Subject: Two-part mixing and dispensing gantry, 60 a year

Hello,

We sell potting equipment to small electronics factories. They still mix epoxy, silicone and polyurethane by hand, with waste and bad ratios. We need a floor-standing gantry that meters, mixes and pours two-part resin into housings on pallets.

The needle must cover 600 x 700 mm at 300 mm/s, with 80 mm of height travel, and repeat within 0.2 mm. Pallets are 240 mm wide and, with their parts, up to 60 mm high; other widths will follow. The vertical axis must carry 5 kg of extra tooling, and the table 50 kg.

Resins reach 1 Pa s, and some settle or spoil in damp air. We need 15 g/s at 1:1, ratios up to 5:1 by volume changed without new parts, single pours of 400 g, and 20 litres of each component on board. Operators must be able to weigh each component separately. Resin that cures during a break may cost only a cheap part.

Everything, moving parts included, must stay within 1.8 m width, 1.4 m depth and 1.7 m height, because supervisors look across the line. Dry mass is at most 450 kg. It is moved by pallet truck, with forks 85 mm high. Supply is 230 V single phase, 1.5 kW, and dried air at 5 to 7 bar. A stop must shut off the resin and hold the vertical axis.

Our works do sheet metal, welding and machining. At this volume we won't pay for moulds or casting patterns, and two fitters build each machine. Works cost should stay below 14,000 euros.

Please send us a layout.

Regards,
Product management

# The design

**What the brief asks of the machine**

Three cases size it. The first is a 5 kg tool on the vertical axis while the bridge accelerates; I take 2 m/s². The second is 50 kg on the table. The third is 1 Pa s resin at full flow. X runs right, Y back and Z up.

**Fitting the field into the floor space**

1. *The bridge moves and the table stands still.* A moving table with 900 mm fixture rails and 700 mm of travel sweeps 1.6 m, more than the 1.4 m allowed. The moving bridge keeps the cabinet at 1480 x 1150 mm. Travels are 670, 800 and 100 mm.

2. *The tanks are sunk into a console on the right.* Their bench is at 490 mm and the stirrer motors end at 1475 mm. Standing on the 770 mm deck they would reach 1755 mm, which breaks the height limit.

3. *The frame is welded from 50 mm deep steel tube with 2 mm walls.* Its underside is at 110 mm, so 85 mm forks pass. The table is 15 mm aluminium plate, about 43 kg. In steel it would weigh 124 kg and lift the estimated 380 kg to about 461 kg.

4. *Six posts on three cross tubes carry the table.* With all 500 N at the middle of one 905 mm tube, it sags FL³/48EI = 0.39 mm between its ends. Four fixture rails slide in cross tracks to suit other pallets. At 254 mm pitch they leave 243 mm for a 240 mm pallet. Two rails with the 500 N at their middle sag 250 x 900³ / (48 x 69,000 x 65,000) = 0.85 mm.

**Keeping resin off the guides**

5. *The Y rails and belts lie in the apron below the table.* Rails beside the work would catch drips. The 16 mm uprights rise through 20 mm slots, closed by brushes.

6. *The X rails and belt are on the back of the beam.* The carriage straddles it, and the front stays closed. The beam is a 150 x 36 mm aluminium extrusion. Carriage, head and tool, about 15.5 kg, bend it 0.006 mm at mid-span.

**Driving the axes within the cost aim**

7. *One motor drives both sides of Y.* Two motors would need a second drive and synchronising. Instead, a 12 mm cross shaft turns a belt pulley at each side. All three axes use the same 2 N m closed-loop stepper size, which costs less than servos.

| Axis | Needed | Available |
|---|---|---|
| Y | 40.5 kg x 2 m/s² = 81 N, plus drag | 2 N m x 3 / 15.9 mm = 377 N before losses; 200 N rated |
| X | 15.5 kg x 2 m/s² = 31 N, plus drag | 2 N m / 15.9 mm = 126 N before losses; 90 N rated |
| Z | 8.5 kg x g = 83 N | 10 mm lead screw, 450 N rated |

The moving masses are estimates. Y and X run on 15 mm profile rails, Z on 9 mm rails. At 2 m/s² the Y force acts about 0.38 m above the rails. That makes 31 N m, or about 210 N on each block at 72 mm spacing.

8. *Z has a power-off brake.* A ball screw of 10 mm lead would run down under load. The motor hangs beside the screw and drives it by belt.

**Metering any ratio without new parts**

9. *Two gear pumps, with the ratio set by speed.* Piston metering would need about 180 cc a side for a 400 g pour, and other cylinders for other ratios. Two pumps of 3.6 cc at 150 rpm give 18 cc/s, about 20 g/s. For 5:1 they turn at 150 and 30 rpm. At the 15 bar trip a pump needs 1.5 MPa x 3.6 cc / 2π = 0.86 N m plus friction; its geared stepper gives 4 N m.

10. *The pressure hoses have an 8 mm bore.* At 9 cc/s and 1 Pa s they lose 0.9 bar per metre. With valve, mixer and needle I estimate 13 bar at the pumps, only 2 bar under their trip. Bypass valves open at 16 bar and hold the lines to 18; head and mixer are rated for 20.

11. *The streams meet only in a disposable mixer.* Cured resin then costs one plastic tube, its rotor and the needle. A small stepper turns the rotor, so mixing doesn't depend on flow alone. Each valve arm has a sampling cock for weighing, and a third passage takes solvent.

12. *Springs shut the valves and air opens them,* so a stop closes them. The spring gives 94 N shut and 120 N lifted. With about 45 N of seal drag, opening takes 165 N. At 5 bar the 22 mm piston, less its stem, gives 176 N.

**Storing resin that settles or hates damp**

13. *Closed, stirred stainless tanks under dried air.* Each holds about 26 litres, filled to 50 mm below the lid. At the 3 bar relief setting the lid lifts with 0.3 MPa x π x 136² = 17.4 kN. Four M12 swing bolts take 4.4 kN each, 52 MPa. Geared induction motors stir at 45 rpm. With motor and stirrer a lid weighs about 20 kg, and two people would have to hold it at head height, so three eyes of 6 mm plate are welded to it round the motor for a hoist's sling.

**Making sixty a year without moulds**

- Frame tubes and bars: sawn S235, welded. Rails and cross tubes are vented for welding, and pads are tapped after it.
- Cabinet skins, floor and doors: DC01 sheet, laser cut and, but for the flat ones, folded along straight lines.
- Carriages, uprights, Z unit, manifold: milled 6061; the Z foot's bearing seat and dowel holes are bored in one set-up.
- Beam, fixture rails and tracks: sawn 6063 extrusions; the beam's rail seats are milled afterwards. These sections need their own dies, still to be priced and agreed with the buyer.
- Needles, seats, spindle: turned 303 stainless.
- Tanks: 304 sheet, rolled shells and spun cones, TIG welded.
- Valve pistons: turned acetal.
- Bought: guides, ball screw, belts, motors, drives, pumps, valves, mixers, cable chains, controls and feet.

**Lines to a moving head**

Leads and hoses rise through the deck into a 14 x 57 mm chain, climb the right upright, and reach the carriage through a 14 x 41 mm chain. Both snap open, so finished lines are laid in. A screwed cover lies over live parts, because the cabinet doors open by hand.

**Order of assembly and service**

1. Weld and coat the frame; fit the feet, electrical plate, air set and pumps.
2. Fit the Y beds, rails, cross shaft and belts.
3. Build the bridge with its Z unit aside, lower it on to the Y blocks, square it and clamp the belts.
4. Fit the table and fixture rails, then the head.
5. Fit the tanks and their lids, then controls, covers, drip tray and doors.

The mixer changes by hand from the front. Tanks are filled through a plug, after a slide valve has vented them. The drip tray slides out at the right. The table, about 48 kg with its strips, is the two fitters' heaviest lift by hand; their hours have to be estimated.

**Check against the brief**

| Target | Verdict |
|---|---|
| 600 x 700 x 80 mm | Met: 670 x 800 x 100 |
| 300 mm/s | Met by calculation in X and Y, with the motors at 180 and 540 rpm; Z runs at 100 mm/s |
| Repeat within 0.2 mm | To be tested |
| 60 mm pallets | Met: the raised needle is 73 mm above their ledges |
| 5 kg tool, 50 kg table | Met by calculation: 83 N of Z's 450 N; 500 N puts 30 MPa in a cross tube (yield 235) and 16 MPa in two fixture rails (yield 160) |
| 15 g/s, 5:1, 400 g | Pump speed and ratio range met by calculation; flow at 1 Pa s and accuracy to be tested |
| 20 litres each | Met: 26 |
| Settling, damp air | Stirred, closed tanks under dried air provided; whether 45 rpm keeps fillers suspended is to be tested |
| Separate weighing, cheap cured part | Weighing missed as yet: the enclosure's open door stops the pumps, so sampling with it shut has to be worked out; cured part to be tested, since the spindle's tip reaches into the mixer |
| 1.8 x 1.4 x 1.7 m | Met without the enclosure: about 1.60 x 1.21 x 1.51 m with chains and hoses moving; with it, to be worked out |
| 450 kg | About 380 kg estimated without the enclosure; to be weighed with it |
| Pallet truck | Met: 110 mm |
| 230 V, 1.5 kW | Voltage met; peak power to be measured |
| 5 to 7 bar | To be tested at 5 bar |
| Stop | Brake and spring valves provided; to be tested |
| 14,000 euros | To be costed before release; one Y motor, steppers and mould-free pieces serve it |

Still open:

- The needle misses the first 87 mm of the left pallet bay and the last 96 mm of the fixture rails. The buyer must say whether parts will lie there; if so, the travels must grow.
- Valve opening has only 11 N in hand at 5 bar; if the seals drag more than 56 N, the piston must grow.
- The cross shaft's twist lets the left belt trail by 0.2 mm at peak force, all of the repeat limit, and by about 0.05 mm at 81 N. Belt stretch has to be added, and the shaft thickened if the sum is too much.
- The drip tray holds 5 litres, not a tank's 26; it must be deepened and the pump shelf close above it raised, or a bund agreed with the buyer.
- Removing a lid takes a hoist. Its hook must rise to about 2.4 m, for the sling to clear the motor and the stirrer to clear the tank. Whether the sites have one has to be asked.

One danger I don't accept:

- The bridge runs unguarded, and a fence or light curtain can't be left to the site. Each machine needs a clear enclosure round the bridge, its front door and the cabinet doors below the Y belts interlocked with the safety relay; its fit within 1.8 x 1.4 x 1.7 m, its mass, with 70 kg left, its cost, and sampling while its door is shut have to be worked out.

I have yet to put the enclosure into the model that follows, and I won't release the machine without it.

design.py (build123d, millimetres) builds the pieces and their assembly, and ends with product, the parts list, where each made piece names the folder of its shop programs. Part 1 of 5:

FILE: design.py
"""Two-part resin metering, mixing and dispensing gantry."""

import math
from functools import cache

from build123d import *


# ---------------------------------------------------------------- sizes

# Cabinet: origin on the floor under the front left corner
WIDTH, DEPTH = 1480, 1150
Z_BASE, Z_FRAME, Z_DECK, Z_CONSOLE = 110, 680, 770, 985
POST, RAIL_DEEP, TUBE_WALL, TUBE_R = 50, 30, 2, 4
SHEET, THIN, THICK = 2, 1.5, 4
Z_SILL, Z_LINTEL = Z_BASE + POST, Z_FRAME - POST
Z_FLOOR = Z_SILL + THIN
FOOT_IN, FOOT_PLATE_T, FOOT_PAD, FOOT_M = 62, 25, 100, 24
X_CONSOLE, Z_BROW, SLOPE, CONSOLE_R = 1063, 913, 17, 6
X_BEARER, X_FLOOR_BEARER, X_TANK_BEARER, CROSS_YS = 950, 520, 1350, (230, 595, 990)
STANCHION_XS, TABLE_POST_XS = (130, 870), (300, 700)
PAD_T, PAD_PITCH = 10, 40
PANEL_GAP, PANEL_DEEP, Y_DOOR = 3, 18, 290
PANEL_H = Z_LINTEL - Z_SILL - 2 * PANEL_GAP
LONG_PANEL, SIDE_PANEL = WIDTH - 2 * POST - 2 * PANEL_GAP, DEPTH - POST - Y_DOOR - 2 * PANEL_GAP
LONG_LATCH, SIDE_LATCH, Z_LATCH = 411, 266, 573
LATCH_CUT, CONSOLE_LATCH = (62.4, 30.4), (1267, 740)
Z_PANEL = (Z_SILL + Z_LINTEL) / 2
KEEPER_EDGE, RAMP_FOOT, LATCH_THROW, TAB_H = 5, 3, 6, 9  # the keeper meets the bolt on its ramp
DRIP_W, DRIP_L, DRIP_H, DRIP_RUNNER, X_DRIP = 360, 780, 20, 11, 1250  # it slides out over the panel's pins
DECK_SLOT_XS, DECK_SLOT_YS, BRUSH_T = (12, 988), (65, 1105), 1.5  # too narrow for a hand, and 25 clear of the bridge at its buffers
FILLER_W, FILLER_SET = Y_DOOR - POST, 2
FAN_AT, FAN_PITCH, ISOLATOR_AT, MAINS_AT, AIR_IN_AT = (0, -20), 105, (0, 130), (-50, -170), (50, -170)
SCREEN, SCREEN_CUT, SCREEN_AT = (226, 184), (212, 170), (1205, 122)  # on the slope: x, and up from the brow
STOP_AT, BUTTON_ATS, BUTTON_HOLE = (1386, 172), ((1353, 84), (1419, 84)), 22.3

# Table and fixture rails
X_MID, TABLE_W, TABLE_L, Y_TABLE, TABLE_T, STRIP_W = 500, 936, 1128, 576, 15, 30
Z_TABLE = Z_DECK + 2 * TABLE_T
END_STRIP_HOLES, SIDE_STRIP_HOLES = (-420, -140, 140, 420), (-450, -150, 150, 450)
TABLE_HOLE, TABLE_RECESS = 11, (19, 6.5)  # 1.5 of float round each screw, for the welded posts
FIXTURE_X, FIXTURE_PITCH, FIXTURE_L, Y_FIXTURE, CLAMP_T, CLAMP_H = 63, 254, 900, 70, 12, 38
TRACK_L, TRACK_W, TRACK_H, SLOT_ZS, SLOT_NUT_T = 920, 40, 10, (2.4, 7.8), 5
TRACK_YS = (Y_FIXTURE - CLAMP_T / 2, Y_FIXTURE + FIXTURE_L + CLAMP_T / 2)
TRACK_HOLES = [(x, y) for x in (-400, 0, 400) for y in (-13, 13)]
FIXTURE_HOLES = ((8, 15), (8, 29))

# Guides, belts and motors
GUIDE_H, GUIDE_PITCH, GUIDE_HOLES, BLOCK_SPAN = 28, 60, 26, 36  # HGR15 rail with HGH15CA blocks
BLOCK_HOLES = [(s * BLOCK_SPAN + a * GUIDE_HOLES / 2, b * GUIDE_HOLES / 2) for s in (-1, 1) for a in (-1, 1) for b in (-1, 1)]
NEMA, NEMA_PITCH, NEMA_PILOT, NEMA_FLANGE = 57, 47.14, 38.1, 5  # NEMA 23 face
NEMA_HOLES = [(a * NEMA_PITCH / 2, b * NEMA_PITCH / 2) for a in (-1, 1) for b in (-1, 1)]
MOTOR_L, BRAKE_MOTOR_L, SOCKET_IN, SOCKET_H, PLUG_L = 96, 126, 20, 8, 26
BELT_PITCH, BELT_TEETH, PULLEY_R, BELT_T, BELT_W, BELT_OFF = 5, 20, 15.35, 1.65, 15, 11.5  # HTD 5M
SMALL_R, LARGE_R, STAGE_T, STAGE_W = 9.15, 28.25, 1.2, 9  # HTD 3M, 20 and 60 teeth
SPACER_T, BRACKET_AXIS, BRACKET_HOLE, WASHER_T = 3, 46, 34, 1
SENSOR_PITCH, FLAG_PITCH, FLAG_SIDE = 20, 12, 6

# Y axis, in the apron under the table
Y_RANGE, Y_SPAN = (-740, 60), 435
BED_W, BED_T, BED_YS, Y_RAIL_L, Y_RAIL_MID = 60, 12, (30, 1136), 940, 595
Z_BED = Z_FRAME + PAD_T + BED_T
Y_IDLER, Y_SHAFT, Z_SHAFT, SHAFT_D, SHAFT_L, SHAFT_FLAT = 65, 1105, 720, 12, 830, 12
PEDESTAL_T, PEDESTAL_PITCH, PEDESTAL_EAR = 20, 46, 15
IDLER_TAKE_UP, IDLER_FOOT, JACK, JACK_Y, JACK_PITCH, JACK_Z = 8, 34, 12, 111, 12, 7
CLAMP_TAKE_UP = 6  # more than a tooth: the bridge is set square before its belt clamps are tightened
Y_BUFFERS, Y_SENSOR, Y_FLAG = (116, 1078), (-25, 1012), 18
Y_CARRIAGE, CARRIAGE_L, CARRIAGE_T, CARRIAGE_OUT = 937, 134, 20, 35
Y_BELT_X = BED_W / 2 + BELT_OFF
CLAMP_HOLES = [(a * 12.5, b * 12) for a in (-1, 1) for b in (-1, 1)]
X_Y_MOTOR, STAGE_OFF = 846, 19
UPRIGHT_SCREWS, UPRIGHT_DOWELS = (-36, 0, 36), (-58, 58)
DOWEL_D, DOWEL_L, DOWEL_SUNK = 6, 24, 25
DIAMOND_HEAD, DIAMOND_SHANK = (5.97, 9, 1.5), (4, 10)  # diameter, length and the head's land; the head seats on the upright

# Bridge: origin in the middle of the beam cover's face
Y_BEAM, Z_BEAM, BEAM_L, BEAM_H, BEAM_D, COVER_D = 925, 1095, 940, 150, 36, 63
UPRIGHT_T, UPRIGHT_TOP, UPRIGHT_TOE = 16, 80, 83
BEAM_BACK, BEAM_TOP = SHEET + BEAM_D, BEAM_H / 2 + SHEET
UPRIGHT_FOOT = Z_BED + GUIDE_H - Z_BEAM
X_RANGE, X_RAIL_L, X_RAIL_MID, X_RAIL_Z = (-195, 475), 810, -9, 53
BEAM_PORT, BEAM_DOWEL, COVER_SCREW_Y, COVER_SCREWS = 15, 29, 18, (-420, -140, 140, 420)
X_PULLEYS, X_BUFFERS, X_SENSOR, SLIDER_T, SLIDER_PITCH, X_MOUNT_H = 435, (-423, 407), (357, -4), 8, 48, 32
X_BUFFER_Z, X_FLAG, RIB_W, RIB_H = 54.5, 35, 4, 3  # the rib is the upper rail's datum edge
COVER_SEAM, COVER_GAP = 20, 1.5
TRAY_XS, TRAY_SCREW_Z = (-452, -428, 425, 450), -50
RISER_SCREWS = [(y, -183) for y in (32, 66)]

# X carriage and Z unit: the bridge's origin, moved to the needle's x
X_HEAD, BOX_W, BOX_FRONT, BOX_BACK, BOX_FOOT, BOX_TOP, LID_H = 352, 90, -60, 155, -71, 183, 50
SIDE_T, PLATE_T, TOP_T, YOKE_W = 6, 10, 12, 140
BOX_IN, BASE_BACK, TOP_UNDER = BOX_W / 2 - SIDE_T, -4, BOX_TOP - TOP_T
BACK_PLATE = BEAM_BACK + GUIDE_H
Z_RANGE, Z_LEAD, Z_SCREW_Y, Z_MOTOR_Y, Z_TAKE_UP = (-65, 35), 10, -44, 116.5, 6
Z_RAIL_X, Z_RAIL_L, Z_RAIL_MID, Z_RAIL_PITCH, Z_GUIDE_H, Z_BLOCK_SPAN = 28, 215, 52.5, 20, 10, 24  # MGN9
FOOT_T, THRUST_BEARING, BEARING_CAP_T, LOCK_NUT_T, SCREW_FLOAT = 14, (8, 12.5, 22, 11), 3, 8, 1  # size 30/8
FOOT_TOP, SCREW_SHOULDERS = BOX_FOOT + FOOT_T, (BOX_FOOT + THRUST_BEARING[3], TOP_UNDER + SCREW_FLOAT / 2)
BEARING_CAP_HOLES = [(x, Z_SCREW_Y + y) for x in (-14, 14) for y in (-10, 10)]
Z_DOWELS, Z_BUFFERS = [(x, BASE_BACK - PLATE_T / 2) for x in (-18, 18)], [(x, -33) for x in (-28, 28)]
Z_DOWEL_D, Z_DOWEL_L = 4, 16
Z_DIAMOND_HEAD, Z_DIAMOND_SHANK, Z_DIAMOND_SUNK = (3.98, 8.5, 1), (5, 7.5), 0.5  # foot and top shut the shank in
BOX_SCREW_RECESS, LID_VENT, LID_VENT_ZS = (8, 2.4), (170, 2.5), (17, 33)
SADDLE_Z, SADDLE_H, SADDLE_BOSS, SADDLE_FLANGE = 68, 80, 33, 7.5
SADDLE_BACK = BASE_BACK - PLATE_T - Z_GUIDE_H
Z_BLOCK_HOLES = [(s * Z_RAIL_X + a * 7.5, t * Z_BLOCK_SPAN + b * 5) for s in (-1, 1) for t in (-1, 1) for a in (-1, 1) for b in (-1, 1)]
NUT_HOLES = [(a * 11.3, b * 11.3) for a in (-1, 1) for b in (-1, 1)]
SLIDE_W, SLIDE_T, SLIDE_BACK, SLIDE_ZS = 70, 8, -71, (-91, 340)
SLIDE_SLOT_X, SLIDE_SLOT_ZS = 24, (-75, 200)  # the head is set for height in these
SLIDE_HOLES = [(x, SADDLE_Z + z) for x in (-9, 9) for z in (-25, 15)]
BASE_EDGE = [(BASE_BACK - PLATE_T / 2, z) for z in (-37.5, 22.5, 82.5, 142.5)]
BACK_EDGE = [(BACK_PLATE + PLATE_T / 2, z) for z in (100, 150)]
TOP_EDGE = [(y, BOX_TOP - TOP_T / 2) for y in (-20, 30, 80)]
FOOT_EDGE = [(y, BOX_FOOT + FOOT_T / 2) for y in (-52, -21)]
BACK_COVER_ZS, LID_POSTS, YOKE_SCREWS, YOKE_HOLE = (60, 165), (5, 70), (-20, 20), (57.5, -56)
GRIP_HOLES, Z_SENSOR, Z_CABLE_X = ((-12, 9), (12, 24)), (-50, 101), 32
LID_SLOT_AT, LID_SLOT = (27, 126), (30, 20)

# Head: origin where the two valve axes meet the mixer's
HEAD_Y, HEAD_Z, ARM_RISE, ARM_FROM, ARM_L, ARM_W, ARM_EDGE = -111, 4, 30, 28, 100, 28, 2
MANIFOLD_YS, MANIFOLD_ZS, LANTERN_TOP, LANTERN_FLOOR = (-20, 18), (-8, 30), 82, 40
HEAD_PLATE_T, STAY_END, GUIDE_T, MIXER_D, NEEDLE_TIP = 14, -156, 6, 14, -215
HEAD_HOLES = [(x, z) for x in (-SLIDE_SLOT_X, SLIDE_SLOT_X) for z in (-42, -22)]
MANIFOLD_HOLES = [(x, z) for x in (-9, 9) for z in (7, 22)]
LANTERN_HOLES, PASSAGES, PASSAGE_D = (-13.5, 13.5), ((-7, 0), (7, 0), (0, -7)), 2.8
NOSE_HOLES = [(side * x, y) for side in (-1, 1) for x, y in ((9, 11), (13.5, -5))]  # they fit one way only
NOSE_PILOT, LANTERN_PILOT, PILOT_H, PILOT_PLAY, PORT_SEAL = 22, 16, 2.5, 0.03, (5.3, 0.8)
LANTERN_W, LANTERN_WINDOW, LANTERN_WINDOW_Z, NOSE_FLANGE, WEEP_D = 44, (26, 11), 59, -14, 3
NOSE_END, FLUSH_Z, SPINDLE_D, SPINDLE_BORE, SPINDLE_ZS, COUPLING_SCREWS = -27, 10, 5, 5.6, (-43, 60), (54, 68)
SPINDLE_FLAT, TANG_T, TANG_L, TANG_EDGE, TANG_SLOPE = 10, 2, 11, 0.2, 30
SPIGOT_DS, SPIGOT_LS, SPIGOT_LOCK, SEAT_TOP, RESIN_PORT, AIR_PORT = (14, 11), (7, 13), 4, 16, 27, 75  # along a valve arm
PISTON_D, PISTON_AT, PISTON_T, PISTON_GROOVE, NEEDLE_LIFT, CAP_T, CAP_POCKET = 22, 78, 8, 19.15, 3, 12, 6
NEEDLE_D, STEM_D, STEM_FROM, NEEDLE_SEAL, NEEDLE_TOP = 4, 5.9, 60, 65, PISTON_AT + PISTON_T + 1
SEAT_BORE, ROD_SEAL, ROD_SEAL_AT, WEEP_AT, CYLINDER_FROM = 3, (8, 4), 36, 57, AIR_PORT - 4
CAGE_DS, CAGE_PORT, CAGE_PORT_AT, CAGE_TOP, LIP_GRIP = (6.2, 7.6), 4, 21, ROD_SEAL_AT - 0.2, 0.3
ARM_PIN_Y, ARM_PIN_IN, NOSE_SEAL, SEAT_RELIEF = 10.5, 5.5, (9, 2), 2.8
CAP_HOLES = [(a * 10.3, b * 10.3) for a in (-1, 1) for b in (-1, 1)]
SPRING_D, SPRING_WIRE, SPRING_FREE, SPRING_COILS = 18, 2, 31, 4
SPRING_L = ARM_L + CAP_POCKET - PISTON_AT - PISTON_T

# Tanks: origin on the axis, on the bench
X_TANK, TANK_YS, TANK_D, LID_D, EAR_R, EAR_W, BOLT_R, BOLT_ANGLE = 1280, (535, 945), 254, 290, 168, 44, 148, -55
Z_BENCH, BENCH_YS, BENCH_RIGHT, RING_R, RING_T = 490, (240, 1110), 1425, 110, 8
FLANGE_AT, FLANGE_T, LID_T, PIVOT_AT, LUG_T, EYE_W = 592, 30, 20, 572, 6, 14
LID_TOP = FLANGE_AT + FLANGE_T + LID_T
CONE_AT, CONE_BEND, SEAL_R, SOCKET_END = 20, 6, 136, -8
SHELL_PLAY = 0.2  # all round the shell, whose girth the laser holds to 0.3
SHELL_FIT = TANK_D / 2 - SHEET - SHELL_PLAY
CONE_INSIDE = [(15, 2), (28, 2), (SHELL_FIT - SHEET, 36), (SHELL_FIT - SHEET, 52)]
GAUGE_AT, RELIEF_AT, PROBE_AT, TANK_AIR_AT, RISE_AT = (8, -98), (-28, -62), (-25, 95), (-51, 75), (-45, 165)
LID_EARTH, BENCH_GROMMET = (15, 72), (-130, -115)
FILL_AT, FILL_D, FILL_PROUD, VENT_VALVE_H, EYE_RECESS = (92, -16), 54.5, 2, 48, (37, 2)
STAND_D, STAND_H, STAND_FOOT_R, STAND_TOP_R, GEAR_FRAME, GEAR_PITCH, ADAPTER_T = 76, 80, 24, 30, 104, 84.85, 8
GEARBOX_H, STATOR_H, FAN_CAP_H = 80, 98, 77
STIR_D, STIR_ZS, PADDLE_ZS, HUB, BLADE = 15, (-560, 48), (-540, -330), 30, (68, 36)
STIR_PIN_Z, STIR_SCREW_Z, STIR_BEARING_ZS, STIR_KEY = 38, 66, (10, 19), (5, 9.6)
PUNCH_HOLE, ANVIL_HOLE = 6.5, 11  # both too small for a finger
STIR_END_D, GEAR_PILOT, STAND_COLLAR, STIR_PLUG = 14, 36, 44, (-20, 92, GEARBOX_H + 40)
LIFT_R, LIFT_ANGLES = 122, (-32, 70, 190)  # between the lid's fittings, and wide enough for a sling to pass the motor
X_PUMP, Z_SHELF, SHELF_RIGHT, PUMP_GAP, PUMP_PORT = 1165, 230, 1225, 100, (35, 11, -14)
HOUSING_T, HOUSING_FEET, PUMP_GEAR_L, BRANCH_Z, TEE_W, BYPASS_L = 8, (-32, 32), 55, 19, 26, 60
INLET_L, OUTLET_L, STRAINER_OUT = 44, 45, (34, 0, -29)

# Cable chains
LINK, LINK_H, LINK_W, WIDE_LINK_W, LINK_SAG, DIVIDER_AT = 42, 18, 49, 65, 1, -4
LINK_BEND = 32
X_CHAIN, X_CHAIN_Y, X_CHAIN_END = (7, 11, 4), 116, -29  # links in the lower run, the bend and the upper run
Y_CHAIN, Y_CHAIN_X, Y_CHAIN_END = (2, 6, 9), 1027, 935  # on the deck, beside the console
DECK_PORT, DECK_PORT_BEHIND = (60, 40), 61  # where its lines come up
ANCHOR_HOLES = (-11, 11)

# Electrical plate and air set
BOARD_PLATE, PLATE_Z, UPPER_ROW, LOWER_ROW, DIN_MID, DIN_L = (840, 390), 375, 115, -110, -180, 340
PLATE_SCREWS = [(x - X_MID, y) for x in STANCHION_XS for y in (-175, 175)]
GUARD, GUARD_T, GUARD_FLANGE, DUCT_L, DUCT_W, FAN_GUARD_T = (770, 380, 155), 1, 25, 780, 60, 1.6
GUARD_SCREWS = [(side * (GUARD[0] + GUARD_FLANGE + 1) / 2, y) for side in (-1, 1) for y in (-110, 110)]
DRIVE_XS, DRIVE_PITCH, DUCT_SCREWS, DIN_SCREWS = range(20, 321, 60), 112, (-320, 0, 320), (-140, 0, 140)
PCB, PCB_T, PCB_AT, PCB_STAND = (110, 80), 1.6, (80, LOWER_ROW), 10
PCB_HOLES = [(a * (PCB[0] / 2 - 5), b * (PCB[1] / 2 - 5)) for a in (-1, 1) for b in (-1, 1)]
PCB_PORTS, PCB_PORT_Y = {"Y home": -40, "supply": -23.5, "brake": -16.5, "controller": 0, "X home": 15.3, "Z home": 24.7, "valve": 40}, 35
FRAME_EARTH = (STANCHION_XS[1], CROSS_YS[0] - RAIL_DEEP / 2, 600)
EARTH_AT, Z_AIR, AIR_YS, AIR_PITCH = (240, -150), 430, (1050, 980, 920, 860), 36
CABLE_GROMMET, AIR_GROMMET = (CROSS_YS[0] - 60, PLATE_Z), (950, 540)

# Threads: pitch, clearance hole, cap head diameter, key
PITCH = {3: 0.5, 4: 0.7, 5: 0.8, 6: 1, 8: 1.25, 12: 1.75, 24: 3}
CLEAR = {3: 3.4, 4: 4.5, 5: 5.5, 6: 6.6, 8: 9, 12: 13}
CAP_HEAD, KEY = {3: 5.5, 4: 7, 5: 8.5, 6: 10, 8: 13, 12: 18}, {3: 2.5, 4: 3, 5: 4, 6: 5, 8: 6, 12: 10}
CLINCH = {3: (4.2, 6.3, 1.5), 4: (5.4, 7.9, 2)}  # hole, body, height
WASHERS, HEAVY_WASHERS = {5: (5.3, 10, WASHER_T), 8: (8.4, 16, 1.6)}, {4: (4.3, 12, 1.6), 5: (5.3, 15, 2)}  # bore, outside, thickness
G18, G14, G38, G34, G112, UNF78 = 9.728, 13.157, 16.662, 26.441, 47.803, 22.225  # G 1/8, G 1/4, Rc 3/8, G 3/4, G 1 1/2, 7/8-14
PITCH |= {G18: 0.907, G14: 1.337, G38: 1.337, G34: 1.814, G112: 2.309, UNF78: 1.814, 20: 1.5, 22: 1.5}
TAP_DRILL = {3: 2.5, 4: 3.3, 5: 4.2, 6: 5, 8: 6.8, 12: 10.2, 24: 21, G18: 8.8, G14: 11.8, G34: 24.6}
BEARINGS = {"608": (8, 12.5, 22, 7), "625": (5, 8.5, 16, 5), "6001": (12, 17.1, 28, 8), "6002": (15, 20.4, 32, 9)}  # bore, split, outside, width
BEARING_GRIP = 0.015  # N7 seats
DIAMOND_GRIP, DIAMOND_FLANK = 0.015, 30  # diamond pins have p6 shanks
STIR_STEP = STIR_BEARING_ZS[1] + BEARINGS["6002"][3]  # the coupling stands on the upper bearing

LEFT, RIGHT, FRONT, BACK, DOWN, UP = (-1, 0, 0), (1, 0, 0), (0, -1, 0), (0, 1, 0), (0, 0, -1), (0, 0, 1)
CUT, ON_BASE = Mode.SUBTRACT, (Align.CENTER, Align.CENTER, Align.MIN)

# ---------------------------------------------------------------- sketches and features

FEATURES = []  # every hole and turned profile as it is drawn: the programs take their sizes from here


def list_holes(kind, points, way, d, depth, blind=False):
    FEATURES.extend({"kind": kind, "at": Vector(p), "way": Vector(way).normalized(), "d": d, "depth": depth, "blind": blind} for p in points)


def span(size, mid=0):
    return mid - size / 2, mid + size / 2


def row(count, pitch, mid=0):
    return [mid + (k - (count - 1) / 2) * pitch for k in range(count)]


def ring(radius, count=4, start=0):
    return [(radius * math.cos(a), radius * math.sin(a)) for a in (math.radians(start + 360 * k / count) for k in range(count))]


def rail_holes(length, pitch, mid=0):
    return row(int((length - 10) // pitch) + 1, pitch, mid)


def outline(points):
    """A closed sketch through (u, v) corners; a third number rounds that corner."""
    with BuildSketch() as sketch:
        with BuildLine():
            Polyline([p[:2] for p in points], close=True)
        make_face()
        for u, v, radius in (p for p in points if len(p) == 3):
            fillet(sketch.vertices().sort_by_distance((u, v, 0))[0], radius)
    return sketch.sketch


def plate(us, vs, radius=0):
    return outline([(u, v, radius) if radius else (u, v) for u, v in ((us[0], vs[0]), (us[1], vs[0]), (us[1], vs[1]), (us[0], vs[1]))])


def slots(points, length, width, angle=0):
    with BuildSketch() as sketch:
        with Locations(*points):
            SlotOverall(length, width, rotation=angle)
    return sketch.sketch


def hexagon(flats):
    return outline(ring(flats / math.sqrt(3), 6))


def other_face(points, t):
    """The corners of a bent sheet's second face, t to the left of the first."""
    ways = [(Vector(b) - Vector(a)).normalized() for a, b in zip(points, points[1:])]
    normals = [Vector(-w.Y, w.X) for w in (ways[0], *ways, ways[-1])]
    return [tuple(Vector(p) + (a + b) * (t / (1 + a.dot(b))))[:2] for p, a, b in zip(points, normals, normals[1:])]


def bent(points, t, radius=None):
    """The section of a bent sheet: the points follow one face, and the metal lies to their left."""
    radius, near, far = radius or t, list(points), other_face(points, t)
    for k in range(1, len(points) - 1):
        a, b, c = (Vector(p) for p in points[k - 1:k + 2])
        leftward = (b - a).cross(c - b).Z > 0
        near[k], far[k] = (*near[k], radius + t * leftward), (*far[k], radius + t * (not leftward))
    return outline(near + far[::-1])


def prism(axis, sketch, ends, mode=Mode.ADD):
    """Extrudes a (y, z), (x, z) or (x, y) sketch along x, y or z."""
    plane, way = {"x": (Plane.YZ, RIGHT), "y": (Plane.XZ, BACK), "z": (Plane.XY, UP)}[axis]
    extrude(Pos(Vector(way) * min(ends)) * (plane * sketch), abs(ends[1] - ends[0]), dir=way, mode=mode)


def block(xs, ys, zs, mode=Mode.ADD):
    with Locations((sum(xs) / 2, sum(ys) / 2, sum(zs) / 2)):
        Box(*(abs(b - a) for a, b in (xs, ys, zs)), mode=mode)


def turned(profile, mode=Mode.ADD):
    """Revolves (diameter, z) corners about z."""
    FEATURES.append({"kind": "profile" if mode == Mode.ADD else "recess", "corners": profile})
    revolve(Plane.XZ * outline([(d / 2, *rest) for d, *rest in profile]), Axis.Z, mode=mode)


def rods(points, way, d, length, mode=Mode.ADD, start=0):
    with Locations(*(Plane(Vector(p) + Vector(way) * start, z_dir=way) for p in points)):
        Cylinder(d / 2, length, align=ON_BASE, mode=mode)


def funnels(points, way, d, to, length, start=0):
    with Locations(*(Plane(Vector(p) + Vector(way) * start, z_dir=way) for p in points)):
        Cone(d / 2, to / 2, length, align=ON_BASE, mode=CUT)


def drill_cut(points, way, d, depth, blind):
    rods(points, way, d, depth, CUT)
    if blind:
        funnels(points, way, d, 0, 0.3 * d, depth)


def holes(points, way, d, depth, blind=False, kind="hole"):
    list_holes(kind, points, way, d, depth, blind)
    drill_cut(points, way, d, depth, blind)


def reamed(points, way, d, depth, blind=False):
    holes(points, way, d, depth, blind, "reamed")


def clinch_holes(points, way, m):
    holes(points, way, CLINCH[m][0], SHEET, kind="drilled")


def tapped(points, way, m, depth, blind=False):
    """A thread at its major diameter; a blind one is drilled three pitches deeper."""
    list_holes("thread", points, way, m, depth, blind)
    rods(points, way, m, depth, CUT)
    if blind:
        drill_cut(points, way, TAP_DRILL[m], depth + 3 * PITCH[m], blind)


def counterbored(points, way, m, depth, sunk=None):
    holes(points, way, CLEAR[m], depth)
    holes(points, way, CAP_HEAD[m] + 1, sunk or m + 0.4)


def countersunk(points, way, m, depth):
    holes(points, way, CLEAR[m], depth)
    list_holes("countersink", points, way, 2.24 * m, (2.24 * m - CLEAR[m]) / 2)
    funnels(points, way, 2.24 * m, CLEAR[m], (2.24 * m - CLEAR[m]) / 2)


def seat(point, way, d, depth):
    """A bore that fits, with its lead-in."""
    holes([point], way, d, depth, kind="seat")
    funnels([point], way, d + 1, d, 0.5)


def lead_in(point, way, d, wide):
    list_holes("countersink", [point], way, d + 2 * wide, wide)
    funnels([point], way, d + 2 * wide, d, wide)


def bearing_seat(point, way, size):
    seat(point, way, BEARINGS[size][2] - BEARING_GRIP, BEARINGS[size][3])


def on_x(x, points):
    return [(x, y, z) for y, z in points]


def on_y(y, points):
    return [(x, y, z) for x, z in points]


def on_z(z, points):
    return [(x, y, z) for x, y in points]


def pan(length, width, depth, t):
    """A sheet on z = 0 with its four edges folded up."""
    prism("x", bent([(-width / 2, depth), (-width / 2, 0), (width / 2, 0), (width / 2, depth)], t), span(length - 4 * t))
    prism("y", bent([(-length / 2, depth), (-length / 2, 0), (length / 2, 0), (length / 2, depth)], t), span(width - 4 * t))


def tube(axis, w, h, length):
    prism(axis, plate(span(w), span(h), TUBE_R), (0, length))
    prism(axis, plate(span(w - 2 * TUBE_WALL), span(h - 2 * TUBE_WALL), TUBE_R - TUBE_WALL), (0, length), CUT)


def frame(origin, x, z):
    return Location(Plane(origin, x_dir=x, z_dir=z))


def chain_turns(counts, shift=0):
    """The angle at each link's first pin, with the bend rolled on by so many links."""
    lower, bend, upper = counts
    return [0] * (lower - shift) + [180 / bend] * bend + [0] * (upper + shift)


def chain_links(counts):
    """Each link's place from the fixed pin, and last the moving anchor's."""
    places = [Location()]
    for turn in chain_turns(counts):
        places[-1] *= Rot(0, -turn, 0)
        places.append(places[-1] * Pos(LINK, 0, 0))
    return places


def chain_start(counts, end, way):
    """The fixed pin of a chain whose lower run heads that way and whose moving pin is at end."""
    turn = frame((0, 0, 0), way, UP)
    return Pos(Vector(end) - (turn * chain_links(counts)[-1]).position) * turn


# ---------------------------------------------------------------- datums

BRIDGE = Pos(X_MID, Y_BEAM, Z_BEAM)
CARRIAGE = Pos(X_HEAD, Y_BEAM, Z_BEAM)
HEAD = CARRIAGE * Pos(0, HEAD_Y, HEAD_Z)
ARM_AXES = [Rot(0, side * (90 - ARM_RISE), 0) * Pos(0, 0, ARM_FROM) for side in (-1, 1)]
SLOPE_FACE = Pos(0, 0, Z_BROW) * Rot(SLOPE, 0, 0)
X_CHAIN_START = chain_start(X_CHAIN, (X_HEAD + X_CHAIN_END, Y_BEAM + X_CHAIN_Y, Z_BEAM + BOX_TOP + LID_H + LINK_H / 2), LEFT)
Y_CHAIN_START = chain_start(Y_CHAIN, (Y_CHAIN_X, Y_CHAIN_END, Z_DECK + LINK_H / 2 + chain_links(Y_CHAIN)[-1].position.Z), FRONT)
ANCHOR_REACH = 20  # from an anchor's pin to its screws
DECK_PORT_AT = (Y_CHAIN_X, Y_CHAIN_START.position.Y + DECK_PORT_BEHIND)

# ---------------------------------------------------------------- cabinet


def make_post():
    with BuildPart() as post:
        tube("z", POST, POST, Z_FRAME - Z_BASE - FOOT_PLATE_T)
    return post.part


def frame_tube(length):
    with BuildPart() as rail:
        tube("x", RAIL_DEEP, POST, length)
        holes([(length / 2, RAIL_DEEP / 2, 0)], FRONT, 4.5, TUBE_WALL)  # vent for welding
    return rail.part


def make_long_rail():
    return frame_tube(WIDTH - 2 * POST)


def make_side_rail():
    return frame_tube(DEPTH - 2 * POST)


def make_bearer():
    return frame_tube(DEPTH - 2 * RAIL_DEEP)


def make_cross_tube():
    return frame_tube(X_BEARER - 1.5 * RAIL_DEEP)


def make_bench_stay():
    return frame_tube(BENCH_YS[1] - BENCH_YS[0] - 4 * THICK)


def make_stanchion():
    with BuildPart() as stanchion:
        block(span(RAIL_DEEP), (-RAIL_DEEP / 2, PAD_T - RAIL_DEEP / 2), (0, Z_LINTEL - Z_FLOOR))
        tapped([(0, -RAIL_DEEP / 2, PLATE_Z - Z_FLOOR + y) for _, y in PLATE_SCREWS[:2]], BACK, 5, PAD_T)
    return stanchion.part


def make_foot_plate():
    a, b = RAIL_DEEP + 1.5, POST
    with BuildPart() as foot:
        prism("z", outline([(0, 0, TUBE_R), (b, 0), (b, a), (110, a), (110, 70), (70, 110), (a, 110), (a, b), (0, b)]), (0, FOOT_PLATE_T))
        tapped([(FOOT_IN, FOOT_IN, 0)], UP, FOOT_M, FOOT_PLATE_T)
    return foot.part


def make_pad():
    with BuildPart() as pad:
        block(span(BED_W), span(RAIL_DEEP), (0, PAD_T))
        tapped([(x, 0, PAD_T) for x in span(PAD_PITCH)], DOWN, 6, PAD_T)
    return pad.part


def make_table_post():
    top = Z_TABLE - TABLE_T - Z_FRAME
    with BuildPart() as post:
        turned([(0, 0), (20, 0), (20, top - 0.5), (19, top), (0, top)])
        tapped([(0, 0, top)], DOWN, 8, 18, blind=True)
    return post.part


def make_panel_pin():
    with BuildPart() as pin:
        turned([(0, 0), (10, 0), (10, PANEL_GAP), (5, PANEL_GAP), (5, 8), (3, 11), (0, 11)])
    return pin.part


def make_keeper():
    with BuildPart() as keeper:
        prism("y", outline([(-15, KEEPER_EDGE, 3), (15, KEEPER_EDGE, 3), (15, 80), (-15, 80)]), (0, SHEET))
    return keeper.part


def make_floor():
    a, b = PANEL_DEEP + 4, POST + 1
    half = [(b, a), (WIDTH - b, a), (WIDTH - b, b), (WIDTH - a, b), (WIDTH - a, DEPTH - b), (WIDTH - b, DEPTH - b)]
    with BuildPart() as floor:
        prism("z", outline(half + [(WIDTH - x, DEPTH - y) for x, y in half]), (0, THIN))
    return floor.part


def make_partition():
    with BuildPart() as wall:
        block((-SHEET, 0), (RAIL_DEEP + 3, DEPTH - RAIL_DEEP - 3), (Z_FLOOR, Z_FRAME - 20))
        holes(on_x(0, [CABLE_GROMMET]), LEFT, 60, SHEET)
        holes(on_x(0, [AIR_GROMMET, *((y, Z_SHELF + BRACKET_AXIS + PUMP_PORT[1]) for y in TANK_YS)]), LEFT, 25, SHEET)
        clinch_holes([(0, y + a, Z_AIR) for y in AIR_YS for a in span(AIR_PITCH)], LEFT, 4)
    return wall.part


def make_tank_bench():
    (front, back), leg = BENCH_YS, Z_FLOOR - Z_BENCH
    with BuildPart() as bench:
        prism("x", bent([(back, leg), (back, 0), (front, 0), (front, leg)], THICK), (X_CONSOLE - X_TANK, BENCH_RIGHT - X_TANK))
        holes([(0, y, 0) for y in TANK_YS], DOWN, 110, THICK)
        holes([(a, y + b, 0) for y in TANK_YS for a, b in ring(RING_R, start=45)], DOWN, CLEAR[8], THICK)
        holes(on_y(front, [BENCH_GROMMET]), BACK, 60, THICK)  # way for the cables
    return bench.part


def make_pump_shelf():
    right = SHELF_RIGHT - X_PUMP
    with BuildPart() as shelf:
        prism("y", bent([(right, -22), (right, 0), (X_CONSOLE - X_PUMP, 0)], THICK), (BENCH_YS[0] + THICK, BENCH_YS[1] - THICK))
    return shelf.part


def make_drip_tray():
    half = DRIP_W / 2
    with BuildPart() as tray:
        prism("y", bent([(-half, DRIP_H), (-half, 0), (half, 0), (half, DRIP_H)], THIN), span(DRIP_L - 2 * SHEET))
    return tray.part


def make_tray_end():
    """Closes the drip tray with a seal weld, and is its runner.."""
    with BuildPart() as end:
        prism("y", plate(span(DRIP_W + 4), (-DRIP_RUNNER, DRIP_H + 2), 3), span(SHEET))
    return end.part


def make_deck():
    high, corner, left, right = Z_DECK - Z_FRAME, 2 * SHEET, X_MID - TABLE_W / 2 + 2, X_MID + TABLE_W / 2 - 2
    (west, east), (front, back) = DECK_SLOT_XS, DECK_SLOT_YS
    window = [(left, 25), (right, 25), (right, front), (east, front), (east, back), (right, back),
              (right, 1138), (left, 1138), (left, back), (west, back), (west, front), (left, front)]  # slots for the uprights
    with BuildPart() as deck:
        prism("x", bent([(DEPTH, 0), (DEPTH, high), (0, high), (0, 0)], SHEET), (corner, X_CONSOLE))
        prism("y", bent([(20, high), (0, high), (0, 0)], SHEET), (corner, DEPTH - corner))
        for ys in ((0, SHEET), (DEPTH - SHEET, DEPTH)):
            block((0, corner), ys, (0, high - corner))
        block((0, SHEET), (SHEET + 0.4, DEPTH - SHEET - 0.4), (0, high - corner))
        prism("z", outline([(*p, 2) for p in window]), (high - SHEET, high), CUT)
        prism("z", plate(*map(span, DECK_PORT, DECK_PORT_AT), 3), (high - SHEET, high), CUT)
        clinch_holes([(Y_CHAIN_X + x, Y_CHAIN_START.position.Y + ANCHOR_REACH, high) for x in ANCHOR_HOLES], DOWN, 4)
    return deck.part


CONSOLE_LINE = [(DEPTH, Z_FRAME), (DEPTH, Z_CONSOLE), ((Z_CONSOLE - Z_BROW) / math.tan(math.radians(SLOPE)), Z_CONSOLE), (0, Z_BROW), (0, Z_FRAME)]


def make_console_skin():
    with BuildPart() as skin:
        prism("x", bent(CONSOLE_LINE, SHEET, CONSOLE_R), (X_CONSOLE, WIDTH))
        holes([(X_TANK, y, Z_CONSOLE) for y in TANK_YS], DOWN, TANK_D + 3, SHEET)
        holes([(X_TANK + RISE_AT[0], y + RISE_AT[1], Z_CONSOLE) for y in TANK_YS], DOWN, 25, SHEET)
        prism("y", plate(*map(span, LATCH_CUT, CONSOLE_LATCH)), (0, SHEET), CUT)
        with BuildSketch(Plane(SLOPE_FACE)):
            with Locations(SCREEN_AT):
                RectangleRounded(*SCREEN_CUT, 2)
            with Locations(STOP_AT, *BUTTON_ATS):
                Circle(BUTTON_HOLE / 2)
        extrude(amount=SHEET + 1, both=True, mode=CUT)
    return skin.part


def make_console_side():
    first, *corners, last = other_face(CONSOLE_LINE, SHEET + 0.2)
    with BuildPart() as side:
        prism("x", outline([first, *((*p, CONSOLE_R) for p in corners), last]), (0, SHEET))
    return side.part


def panel(length, latch):
    """A white panel: z points into the cabinet, y up."""
    with BuildPart() as door:
        pan(length, PANEL_H, PANEL_DEEP, THIN)
        for x in (-latch, latch):
            block(*map(span, LATCH_CUT, (x, Z_LATCH - Z_PANEL)), (0, THIN), CUT)
        holes([(x, -PANEL_H / 2, PANEL_DEEP - 7) for x in (-latch, latch)], BACK, 6.5, THIN)
    return door.part


def make_long_panel():
    return panel(LONG_PANEL, LONG_LATCH)


def make_side_panel():
    return panel(SIDE_PANEL, SIDE_LATCH)


def filler():
    edge, deep = FILLER_W / 2, PANEL_DEEP - FILLER_SET
    prism("y", bent([(-edge, deep), (-edge, 0), (edge, 0), (edge, deep)], SHEET), span(Z_LINTEL - Z_SILL))


def make_side_filler():
    with BuildPart() as sheet:
        filler()
    return sheet.part


FAN_HOLES = [(FAN_AT[0] + a, FAN_AT[1] + b) for a in span(FAN_PITCH) for b in span(FAN_PITCH)]


def make_service_panel():
    with BuildPart() as sheet:
        filler()
        prism("z", slots([(FAN_AT[0], y) for y in row(9, 11, FAN_AT[1])], 86, 6), (0, SHEET), CUT)
        prism("z", slots([(0, y) for y in row(3, 11, 200)], 160, 6), (0, SHEET), CUT)
        holes(on_z(0, FAN_HOLES), UP, CLEAR[4], SHEET)
        holes(on_z(0, [ISOLATOR_AT]), UP, BUTTON_HOLE, SHEET)
        holes(on_z(0, [MAINS_AT, AIR_IN_AT]), UP, 20.5, SHEET)
    return sheet.part


DEVICE_SCREWS = ([(DIN_MID + x, y, 1) for x in DIN_SCREWS for y in (LOWER_ROW, UPPER_ROW)] + [(x, 0, 2) for x in DUCT_SCREWS]
                 + [(x, y, 3) for x in DRIVE_XS for y in span(DRIVE_PITCH, UPPER_ROW)])  # z is the thickness under the head
DEVICE_HOLES, BOARD_HOLES = [(x, y) for x, y, _ in DEVICE_SCREWS], [(PCB_AT[0] + x, PCB_AT[1] + y) for x, y in PCB_HOLES]


def make_electrical_plate():  # z points to the front, y up
    with BuildPart() as sheet:
        prism("z", plate(*map(span, BOARD_PLATE), 5), (-SHEET, 0))
        holes(on_z(0, PLATE_SCREWS), DOWN, CLEAR[5], SHEET)
        clinch_holes(on_z(0, DEVICE_HOLES + GUARD_SCREWS), DOWN, 4)
        clinch_holes(on_z(0, BOARD_HOLES), DOWN, 3)
        holes(on_z(0, [EARTH_AT]), DOWN, CLEAR[5], SHEET)
    return sheet.part


def make_electrical_cover():
    """Screwed over all the live gear, since the cabinet's panels open by hand."""
    x, y, deep = GUARD[0] / 2, GUARD[1] / 2, GUARD[2]
    with BuildPart() as cover:
        prism("y", bent([(-x - GUARD_FLANGE, 0), (-x, 0), (-x, deep), (x, deep), (x, 0), (x + GUARD_FLANGE, 0)], GUARD_T), span(2 * (y - GUARD_T)))
        prism("x", bent([(-y, 0), (-y, deep), (y, deep), (y, 0)], GUARD_T), span(2 * (x - GUARD_T)))
        block(span(BOARD_PLATE[0]), span(DUCT_W + 4), (0, DUCT_W + 2), CUT)
        prism("z", slots([(u, v) for u in row(32, 22) for v in (-140, 140)], 60, 6, 90), (deep, deep + GUARD_T), CUT)
        holes(on_z(0, GUARD_SCREWS), UP, CLEAR[4], GUARD_T)
    return cover.part


def make_interface_board():
    with BuildPart() as board:
        block(*map(span, PCB), (0, PCB_T))
        holes(on_z(0, PCB_HOLES), UP, 3.2, PCB_T)
    return board.part


# ---------------------------------------------------------------- table

STRIP_X, STRIP_Y = (TABLE_W - STRIP_W) / 2, (TABLE_L - STRIP_W) / 2
STRIP_SCREWS = [(x, y) for x in END_STRIP_HOLES for y in (-STRIP_Y, STRIP_Y)] + [(x, y) for x in (-STRIP_X, STRIP_X) for y in SIDE_STRIP_HOLES]
TABLE_SCREWS = [(x - X_MID, y - Y_TABLE) for x in TABLE_POST_XS for y in CROSS_YS]
TRACK_SCREWS = [(x, track + y - Y_TABLE) for track in TRACK_YS for x, y in TRACK_HOLES]


def make_table():
    with BuildPart() as table:
        block(span(TABLE_W), span(TABLE_L), (-TABLE_T, 0))
        holes(on_z(0, TABLE_SCREWS), DOWN, TABLE_HOLE, TABLE_T)
        holes(on_z(0, TABLE_SCREWS), DOWN, *TABLE_RECESS)
        tapped(on_z(0, TRACK_SCREWS), DOWN, 4, 10, blind=True)
        tapped(on_z(-TABLE_T, STRIP_SCREWS), UP, 5, 8, blind=True)
    return table.part


def strip(length, places):
    with BuildPart() as bar:
        block(span(length), span(STRIP_W), (0, TABLE_T))
        counterbored([(x, 0, 0) for x in places], UP, 5, TABLE_T)
    return bar.part


def make_end_strip():
    return strip(TABLE_W, END_STRIP_HOLES)


def make_side_strip():
    return strip(TABLE_L - 2 * STRIP_W, SIDE_STRIP_HOLES)


TRACK_HALF = [(TRACK_W / 2, 0), (TRACK_W / 2, TRACK_H), (3, TRACK_H), (3, SLOT_ZS[1]), (6, SLOT_ZS[1]), (6, SLOT_ZS[0])]
TRACK_SECTION = TRACK_HALF + [(-y, z) for y, z in TRACK_HALF[::-1]]
FIXTURE_SECTION = [(-8, 8), (14, 8), (14, 36), (7, 36), (7, 43), (-4, 43), (-4, 36), (-15, 36), (-15, 29), (-8, 29)]


def make_track():
    with BuildPart() as track:
        prism("x", outline(TRACK_SECTION), span(TRACK_L))
        countersunk(on_z(TRACK_H, TRACK_HOLES), DOWN, 4, TRACK_H)
    return track.part


def make_fixture_rail():
    with BuildPart() as rail:
        prism("y", outline(FIXTURE_SECTION), (0, FIXTURE_L))
        tapped(on_y(0, FIXTURE_HOLES), BACK, 4, 10, blind=True)
        tapped(on_y(FIXTURE_L, FIXTURE_HOLES), FRONT, 4, 10, blind=True)
    return rail.part


def make_rail_clamp():
    shape = [(-17, 0, 2), (12, 0, 2), (12, 7, 3), (19, 14, 3), (19, CLAMP_H, 5), (-18, CLAMP_H, 2), (-18, 27, 2), (-9, 27, 3.5), (-9, 16, 3.5), (-17, 16, 2)]
    with BuildPart() as clamp:
        prism("y", outline(shape), span(CLAMP_T))
        holes(on_y(-CLAMP_T / 2, FIXTURE_HOLES), BACK, CLEAR[4], CLAMP_T)
        holes([(0, 0, CLAMP_H)], DOWN, CLEAR[5], CLAMP_H)
    return clamp.part


# ---------------------------------------------------------------- Y axis

PEDESTAL_X = (BED_W - PEDESTAL_T) / 2
PEDESTAL_RISE = Z_SHAFT - Z_BED


def make_y_bed():
    with BuildPart() as bed:
        block(span(BED_W), BED_YS, (-BED_T, 0))
        counterbored([(x, y, 0) for x in span(PAD_PITCH) for y in CROSS_YS], DOWN, 6, BED_T)
        tapped([(0, y, 0) for y in rail_holes(Y_RAIL_L, GUIDE_PITCH, Y_RAIL_MID)], DOWN, 4, BED_T)
        tapped([(x, y, 0) for x in (-PEDESTAL_X, PEDESTAL_X) for mid in (Y_IDLER, Y_SHAFT) for y in span(PEDESTAL_PITCH, mid)], DOWN, 5, BED_T)
        tapped([(0, y, 0) for y in Y_BUFFERS], DOWN, 5, BED_T)
        tapped([(x, JACK_Y, 0) for mid in (-PEDESTAL_X, PEDESTAL_X) for x in span(JACK_PITCH, mid)], DOWN, 4, BED_T)
        tapped([(Y_SENSOR[0], y, 0) for y in span(SENSOR_PITCH, Y_SENSOR[1])], DOWN, 3, BED_T)
    return bed.part


def pedestal(half, top, foot=30):
    """A block about a shaft along x, its inner face at x = 0."""
    side = [(foot, -PEDESTAL_RISE), (foot, PEDESTAL_EAR - PEDESTAL_RISE), (half, PEDESTAL_EAR - PEDESTAL_RISE), (half, top)]
    prism("x", outline(side + [(-y, z) for y, z in side[::-1]]), (-PEDESTAL_T, 0))


def make_bearing_block():
    with BuildPart() as housing:
        pedestal(18, 19)
        bearing_seat((0, 0, 0), LEFT, "6001")
        holes([(0, 0, 0)], LEFT, 24, PEDESTAL_T)
        holes([(-PEDESTAL_T / 2, y, -PEDESTAL_RISE) for y in span(PEDESTAL_PITCH)], UP, CLEAR[5], PEDESTAL_EAR)
    return housing.part


def make_idler_block():
    with BuildPart() as housing:
        pedestal(13, 10, IDLER_FOOT)
        tapped([(0, 0, 0)], LEFT, 8, PEDESTAL_T)
        prism("z", slots([(-PEDESTAL_T / 2, y) for y in span(PEDESTAL_PITCH)], CLEAR[5] + IDLER_TAKE_UP, CLEAR[5], 90), (-PEDESTAL_RISE, PEDESTAL_EAR - PEDESTAL_RISE), CUT)
    return housing.part


def make_jack_block():
    """Its set screw pushes the idler block forward to tension the belt."""
    with BuildPart() as jack:
        block(span(PEDESTAL_T), span(JACK), (0, JACK))
        holes([(x, 0, JACK) for x in span(JACK_PITCH)], DOWN, CLEAR[4], JACK)
        tapped([(0, JACK / 2, JACK_Z)], FRONT, 4, JACK)
    return jack.part


def make_idler():
    d, bore, lip = 2 * PULLEY_R, BEARINGS["608"][2] - BEARING_GRIP, BELT_W / 2 + 0.5
    half = [(19, SPACER_T / 2), (bore, SPACER_T / 2), (bore, 9.5), (bore + 1, 10), (35, 10), (35, lip), (d, lip)]
    with BuildPart() as idler:
        turned(half + [(d, -z) for d, z in half[::-1]])
    return idler.part


def make_idler_spacer():
    with BuildPart() as spacer:
        turned([(8.2, 0), (11.5, 0), (11.5, SPACER_T), (8.2, SPACER_T)])
    return spacer.part


STAGE_X = X_Y_MOTOR + STAGE_OFF
SHAFT_FLATS = (Y_BELT_X - Y_SPAN, STAGE_X - 10 - X_MID, Y_SPAN - Y_BELT_X)

def make_cross_shaft():
    with BuildPart() as shaft:
        rods([(-SHAFT_L / 2, 0, 0)], RIGHT, SHAFT_D, SHAFT_L)
        chamfer(shaft.edges().filter_by(GeomType.CIRCLE), 0.5)
        for x in SHAFT_FLATS:
            block(span(SHAFT_FLAT, x), span(SHAFT_D), (SHAFT_D / 2 - 0.5, SHAFT_D), CUT)
    return shaft.part


def make_motor_bracket():
    """For a NEMA 23 face on z = 0; y is up, and the foot lies under the shaft."""
    with BuildPart() as bracket:
        prism("x", bent([(-BRACKET_AXIS, 48), (-BRACKET_AXIS, 0), (34, 0)], THICK), span(68))
        holes([(0, 0, 0)], UP, NEMA_PILOT + 0.4, THICK)
        holes(on_z(0, NEMA_HOLES), UP, CLEAR[5], THICK)
        prism("y", slots([(x, BRACKET_HOLE) for x in span(PAD_PITCH)], 12, CLEAR[6]), (-BRACKET_AXIS, THICK - BRACKET_AXIS), CUT)
    return bracket.part


BELT_RISE = Z_SHAFT + PULLEY_R + BELT_T - Z_BED - GUIDE_H


def make_y_carriage():
    """Origin on top of the guide blocks; x points to the table's middle."""
    with BuildPart() as carriage:
        block((-CARRIAGE_OUT, 60), span(CARRIAGE_L), (0, CARRIAGE_T))
        block((21, 60), span(CARRIAGE_L), (0, BELT_RISE), CUT)
        counterbored([(x, y, CARRIAGE_T) for y, x in BLOCK_HOLES], DOWN, 4, CARRIAGE_T, sunk=8)
        prism("z", slots([(Y_BELT_X + x, y) for x, y in CLAMP_HOLES], CLEAR[4] + CLAMP_TAKE_UP, CLEAR[5], 90), (0, CARRIAGE_T), CUT)
        tapped([(-CARRIAGE_OUT, y, CARRIAGE_T / 2) for y in UPRIGHT_SCREWS], RIGHT, 6, 12, blind=True)
        reamed([(-CARRIAGE_OUT, y, CARRIAGE_T / 2) for y in UPRIGHT_DOWELS], RIGHT, DOWEL_D, 10, blind=True)
        tapped([(Y_SENSOR[0] - FLAG_SIDE, y, 0) for y in span(FLAG_PITCH, Y_FLAG)], UP, 3, 6, blind=True)
    return carriage.part


def flag(height):
    """A blade in the plane y = 0 that stands on z = 0."""
    with BuildPart() as vane:
        prism("x", bent([(-THIN / 2, height), (-THIN / 2, 0), (FLAG_SIDE + 4, 0)], THIN), span(20))
        holes([(x, FLAG_SIDE, 0) for x in span(FLAG_PITCH)], UP, CLEAR[3], THIN)
    return vane.part


def make_home_flag():
    return flag(20)


def make_z_flag():
    return flag(14.5)


# ---------------------------------------------------------------- bridge

FOOT_Y = Y_CARRIAGE - Y_BEAM
UPRIGHT_LOW = [(FOOT_Y + y, UPRIGHT_FOOT + CARRIAGE_T / 2) for y in UPRIGHT_SCREWS]
UPRIGHT_HIGH = [(BEAM_PORT, z) for z in (-X_RAIL_Z, X_RAIL_Z)]
UPRIGHT_PINS = [(FOOT_Y + y, UPRIGHT_FOOT + CARRIAGE_T / 2) for y in UPRIGHT_DOWELS] + [(BEAM_DOWEL, z) for z in (-X_RAIL_Z, X_RAIL_Z)]


def upright(side):
    """Its inner face is x = 0."""
    outer, inward = side * UPRIGHT_T, (-side, 0, 0)
    shape = [(-UPRIGHT_TOE, UPRIGHT_FOOT), (UPRIGHT_TOP, UPRIGHT_FOOT), (UPRIGHT_TOP, BEAM_TOP), (0, BEAM_TOP), (0, -BEAM_TOP), (-UPRIGHT_TOE, Z_DECK + 5 - Z_BEAM)]
    with BuildPart() as leg:
        prism("x", outline(shape), (0, outer))
        counterbored(on_x(outer, UPRIGHT_LOW), inward, 6, UPRIGHT_T)
        counterbored(on_x(outer, UPRIGHT_HIGH), inward, 8, UPRIGHT_T)
        reamed(on_x(outer, UPRIGHT_PINS[1::2]), inward, DOWEL_D, UPRIGHT_T)
        reamed(on_x(outer, UPRIGHT_PINS[::2]), inward, DIAMOND_SHANK[0], UPRIGHT_T)
        if side > 0:
            tapped(on_x(outer, RISER_SCREWS), inward, 5, 8, blind=True)
    return leg.part


def make_left_upright():
    return upright(-1)


def make_right_upright():
    return upright(1)


RIB_ZS = (X_RAIL_Z - 7.5 - RIB_W, X_RAIL_Z - 7.5)


@cache
def beam_section():
    with BuildSketch() as section:
        add(plate((SHEET, BEAM_BACK), span(BEAM_H), 2.5))
        for zs in ((-71, -61), (-45, -2), (2, 45), (61, 71)):
            add(plate((SHEET + 4, BEAM_BACK - 8), zs, 3), mode=CUT)
        add(plate((BEAM_BACK, BEAM_BACK + RIB_H), RIB_ZS))
        with Locations(*UPRIGHT_HIGH):
            Circle(TAP_DRILL[8] / 2, mode=CUT)
    return section.sketch


X_RAIL_SCREWS = [(x, z) for z in (-X_RAIL_Z, X_RAIL_Z) for x in rail_holes(X_RAIL_L, GUIDE_PITCH, X_RAIL_MID)]
X_MOTOR_SCREWS = [(X_PULLEYS + x, z) for x, z in NEMA_HOLES]
SLIDER_SCREWS = [(-X_PULLEYS, z) for z in span(SLIDER_PITCH)]
TRAY_SCREWS = [(x, TRAY_SCREW_Z) for x in TRAY_XS]


def make_beam():
    with BuildPart() as beam:
        prism("x", beam_section(), span(BEAM_L))
        for end, way in zip(span(BEAM_L), (RIGHT, LEFT)):
            tapped(on_x(end, UPRIGHT_HIGH), way, 8, 22)
            reamed(on_x(end, UPRIGHT_PINS[2:]), way, DOWEL_D, 10, blind=True)
        tapped(on_y(BEAM_BACK, X_RAIL_SCREWS), FRONT, 4, 8, blind=True)
        tapped(on_y(BEAM_BACK, TRAY_SCREWS + [(x, X_BUFFER_Z) for x in X_BUFFERS]), FRONT, 5, 9, blind=True)
        tapped(on_y(BEAM_BACK, X_MOTOR_SCREWS + SLIDER_SCREWS), FRONT, 5, 8)
        tapped([(x, BEAM_BACK, X_SENSOR[1]) for x in span(SENSOR_PITCH, X_SENSOR[0])], FRONT, 3, 11)
        for z, way in zip(span(BEAM_H), (UP, DOWN)):
            tapped([(x, COVER_SCREW_Y, z) for x in COVER_SCREWS], way, 4, 4)
    return beam.part


def make_beam_cover():
    with BuildPart() as cover:
        block(span(BEAM_L - 1), (0, SHEET), span(2 * (BEAM_TOP - COVER_SEAM - COVER_GAP)))
    return cover.part


def make_cover_angle():
    with BuildPart() as angle:
        prism("x", bent([(COVER_D, BEAM_TOP), (0, BEAM_TOP), (0, BEAM_TOP - COVER_SEAM)], SHEET), span(BEAM_L - 1))
        holes([(x, COVER_SCREW_Y, BEAM_TOP) for x in COVER_SCREWS], DOWN, CLEAR[4], SHEET)
    return angle.part


def make_x_motor_mount():
    with BuildPart() as mount:
        prism("z", plate(span(NEMA + 1), span(NEMA + 1), 3), (-X_MOUNT_H, 0))
        rods([(0, 0, 0)], DOWN, NEMA_PILOT + 0.2, X_MOUNT_H, CUT)
        block((-NEMA, 0), span(36), (-X_MOUNT_H, 0), CUT)
        holes(on_z(0, NEMA_HOLES), DOWN, CLEAR[5], X_MOUNT_H)
    return mount.part


def make_idler_slider():
    with BuildPart() as slider:
        prism("z", plate(span(32), span(68), 3), (-SLIDER_T, 0))
        prism("z", slots([(0, y) for y in span(SLIDER_PITCH)], 14, CLEAR[5]), (-SLIDER_T, 0), CUT)
        tapped([(0, 0, 0)], DOWN, 8, SLIDER_T)
    return slider.part


X_ANCHOR = X_CHAIN_START.position - BRIDGE.position


def make_x_chain_tray():
    under, lip = X_ANCHOR.Z - LINK_H / 2 - SHEET, 147
    with BuildPart() as tray:
        prism("x", bent([(UPRIGHT_TOP, -35), (UPRIGHT_TOP, under), (lip, under), (lip, under + 21)], SHEET), (-468, 460))
        block((-468, 390), (UPRIGHT_TOP, UPRIGHT_TOP + SHEET), (-35, 38))  # guards the belt
        holes(on_y(lip, TRAY_SCREWS), FRONT, 7, SHEET)  # these and the slots let a key through
        prism("y", slots(SLIDER_SCREWS + [(0, z) for _, z in GRIP_HOLES], 16, 6), (UPRIGHT_TOP, UPRIGHT_TOP + SHEET), CUT)
        holes(on_y(UPRIGHT_TOP, TRAY_SCREWS), BACK, CLEAR[5], SHEET)
        clinch_holes([(X_ANCHOR.X + ANCHOR_REACH, X_CHAIN_Y + y, under) for y in ANCHOR_HOLES], UP, 4)
    return tray.part


def make_riser():
    """Holds the Y chain's end on the right upright, where the lines rise to the beam."""
    wall, pin = X_MID + BEAM_L / 2 + UPRIGHT_T - Y_CHAIN_X, Y_CHAIN_END - Y_BEAM
    top = Z_DECK + LINK_H + chain_links(Y_CHAIN)[-1].position.Z + SHEET - Z_BEAM
    with BuildPart() as riser:
        prism("y", bent([(WIDE_LINK_W / 2, top), (wall, top), (wall, RISER_SCREWS[0][1] - 10)], SHEET), (pin + 10, UPRIGHT_TOP - 2))
        holes(on_x(wall, RISER_SCREWS), RIGHT, CLEAR[5], SHEET)
        prism("z", slots([(x, 60) for x in (-22, DIVIDER_AT, 24)], 10, 3, 90), (top - SHEET, top), CUT)  # for cable ties
        clinch_holes([(x, pin + ANCHOR_REACH, top) for x in ANCHOR_HOLES], DOWN, 4)
    return riser.part


# ---------------------------------------------------------------- X carriage and Z unit

X_BLOCK_SCREWS = [(x, z + rail) for rail in (-X_RAIL_Z, X_RAIL_Z) for x, z in BLOCK_HOLES]
Z_RAIL_SCREWS = [(x, z) for x in (-Z_RAIL_X, Z_RAIL_X) for z in rail_holes(Z_RAIL_L, Z_RAIL_PITCH, Z_RAIL_MID)]


def edge_threads(points):
    for x, way in ((-BOX_IN, RIGHT), (BOX_IN, LEFT)):
        tapped(on_x(x, points), way, 4, 7.5, blind=True)


def make_back_plate():
    side = [(58, -73, 4), (58, 73, 4), (BOX_IN, 73, 5.5), (BOX_IN, TOP_UNDER)]
    with BuildPart() as back:
        prism("y", outline(side + [(-x, *rest) for x, *rest in side[::-1]]), (BACK_PLATE, BACK_PLATE + PLATE_T))
        counterbored(on_y(BACK_PLATE + PLATE_T, X_BLOCK_SCREWS + list(GRIP_HOLES)), FRONT, 4, PLATE_T)
        tapped([(x, BACK_PLATE, X_SENSOR[1] + FLAG_SIDE) for x in span(FLAG_PITCH, X_FLAG)], BACK, 3, PLATE_T)
        edge_threads(BACK_EDGE)
    return back.part
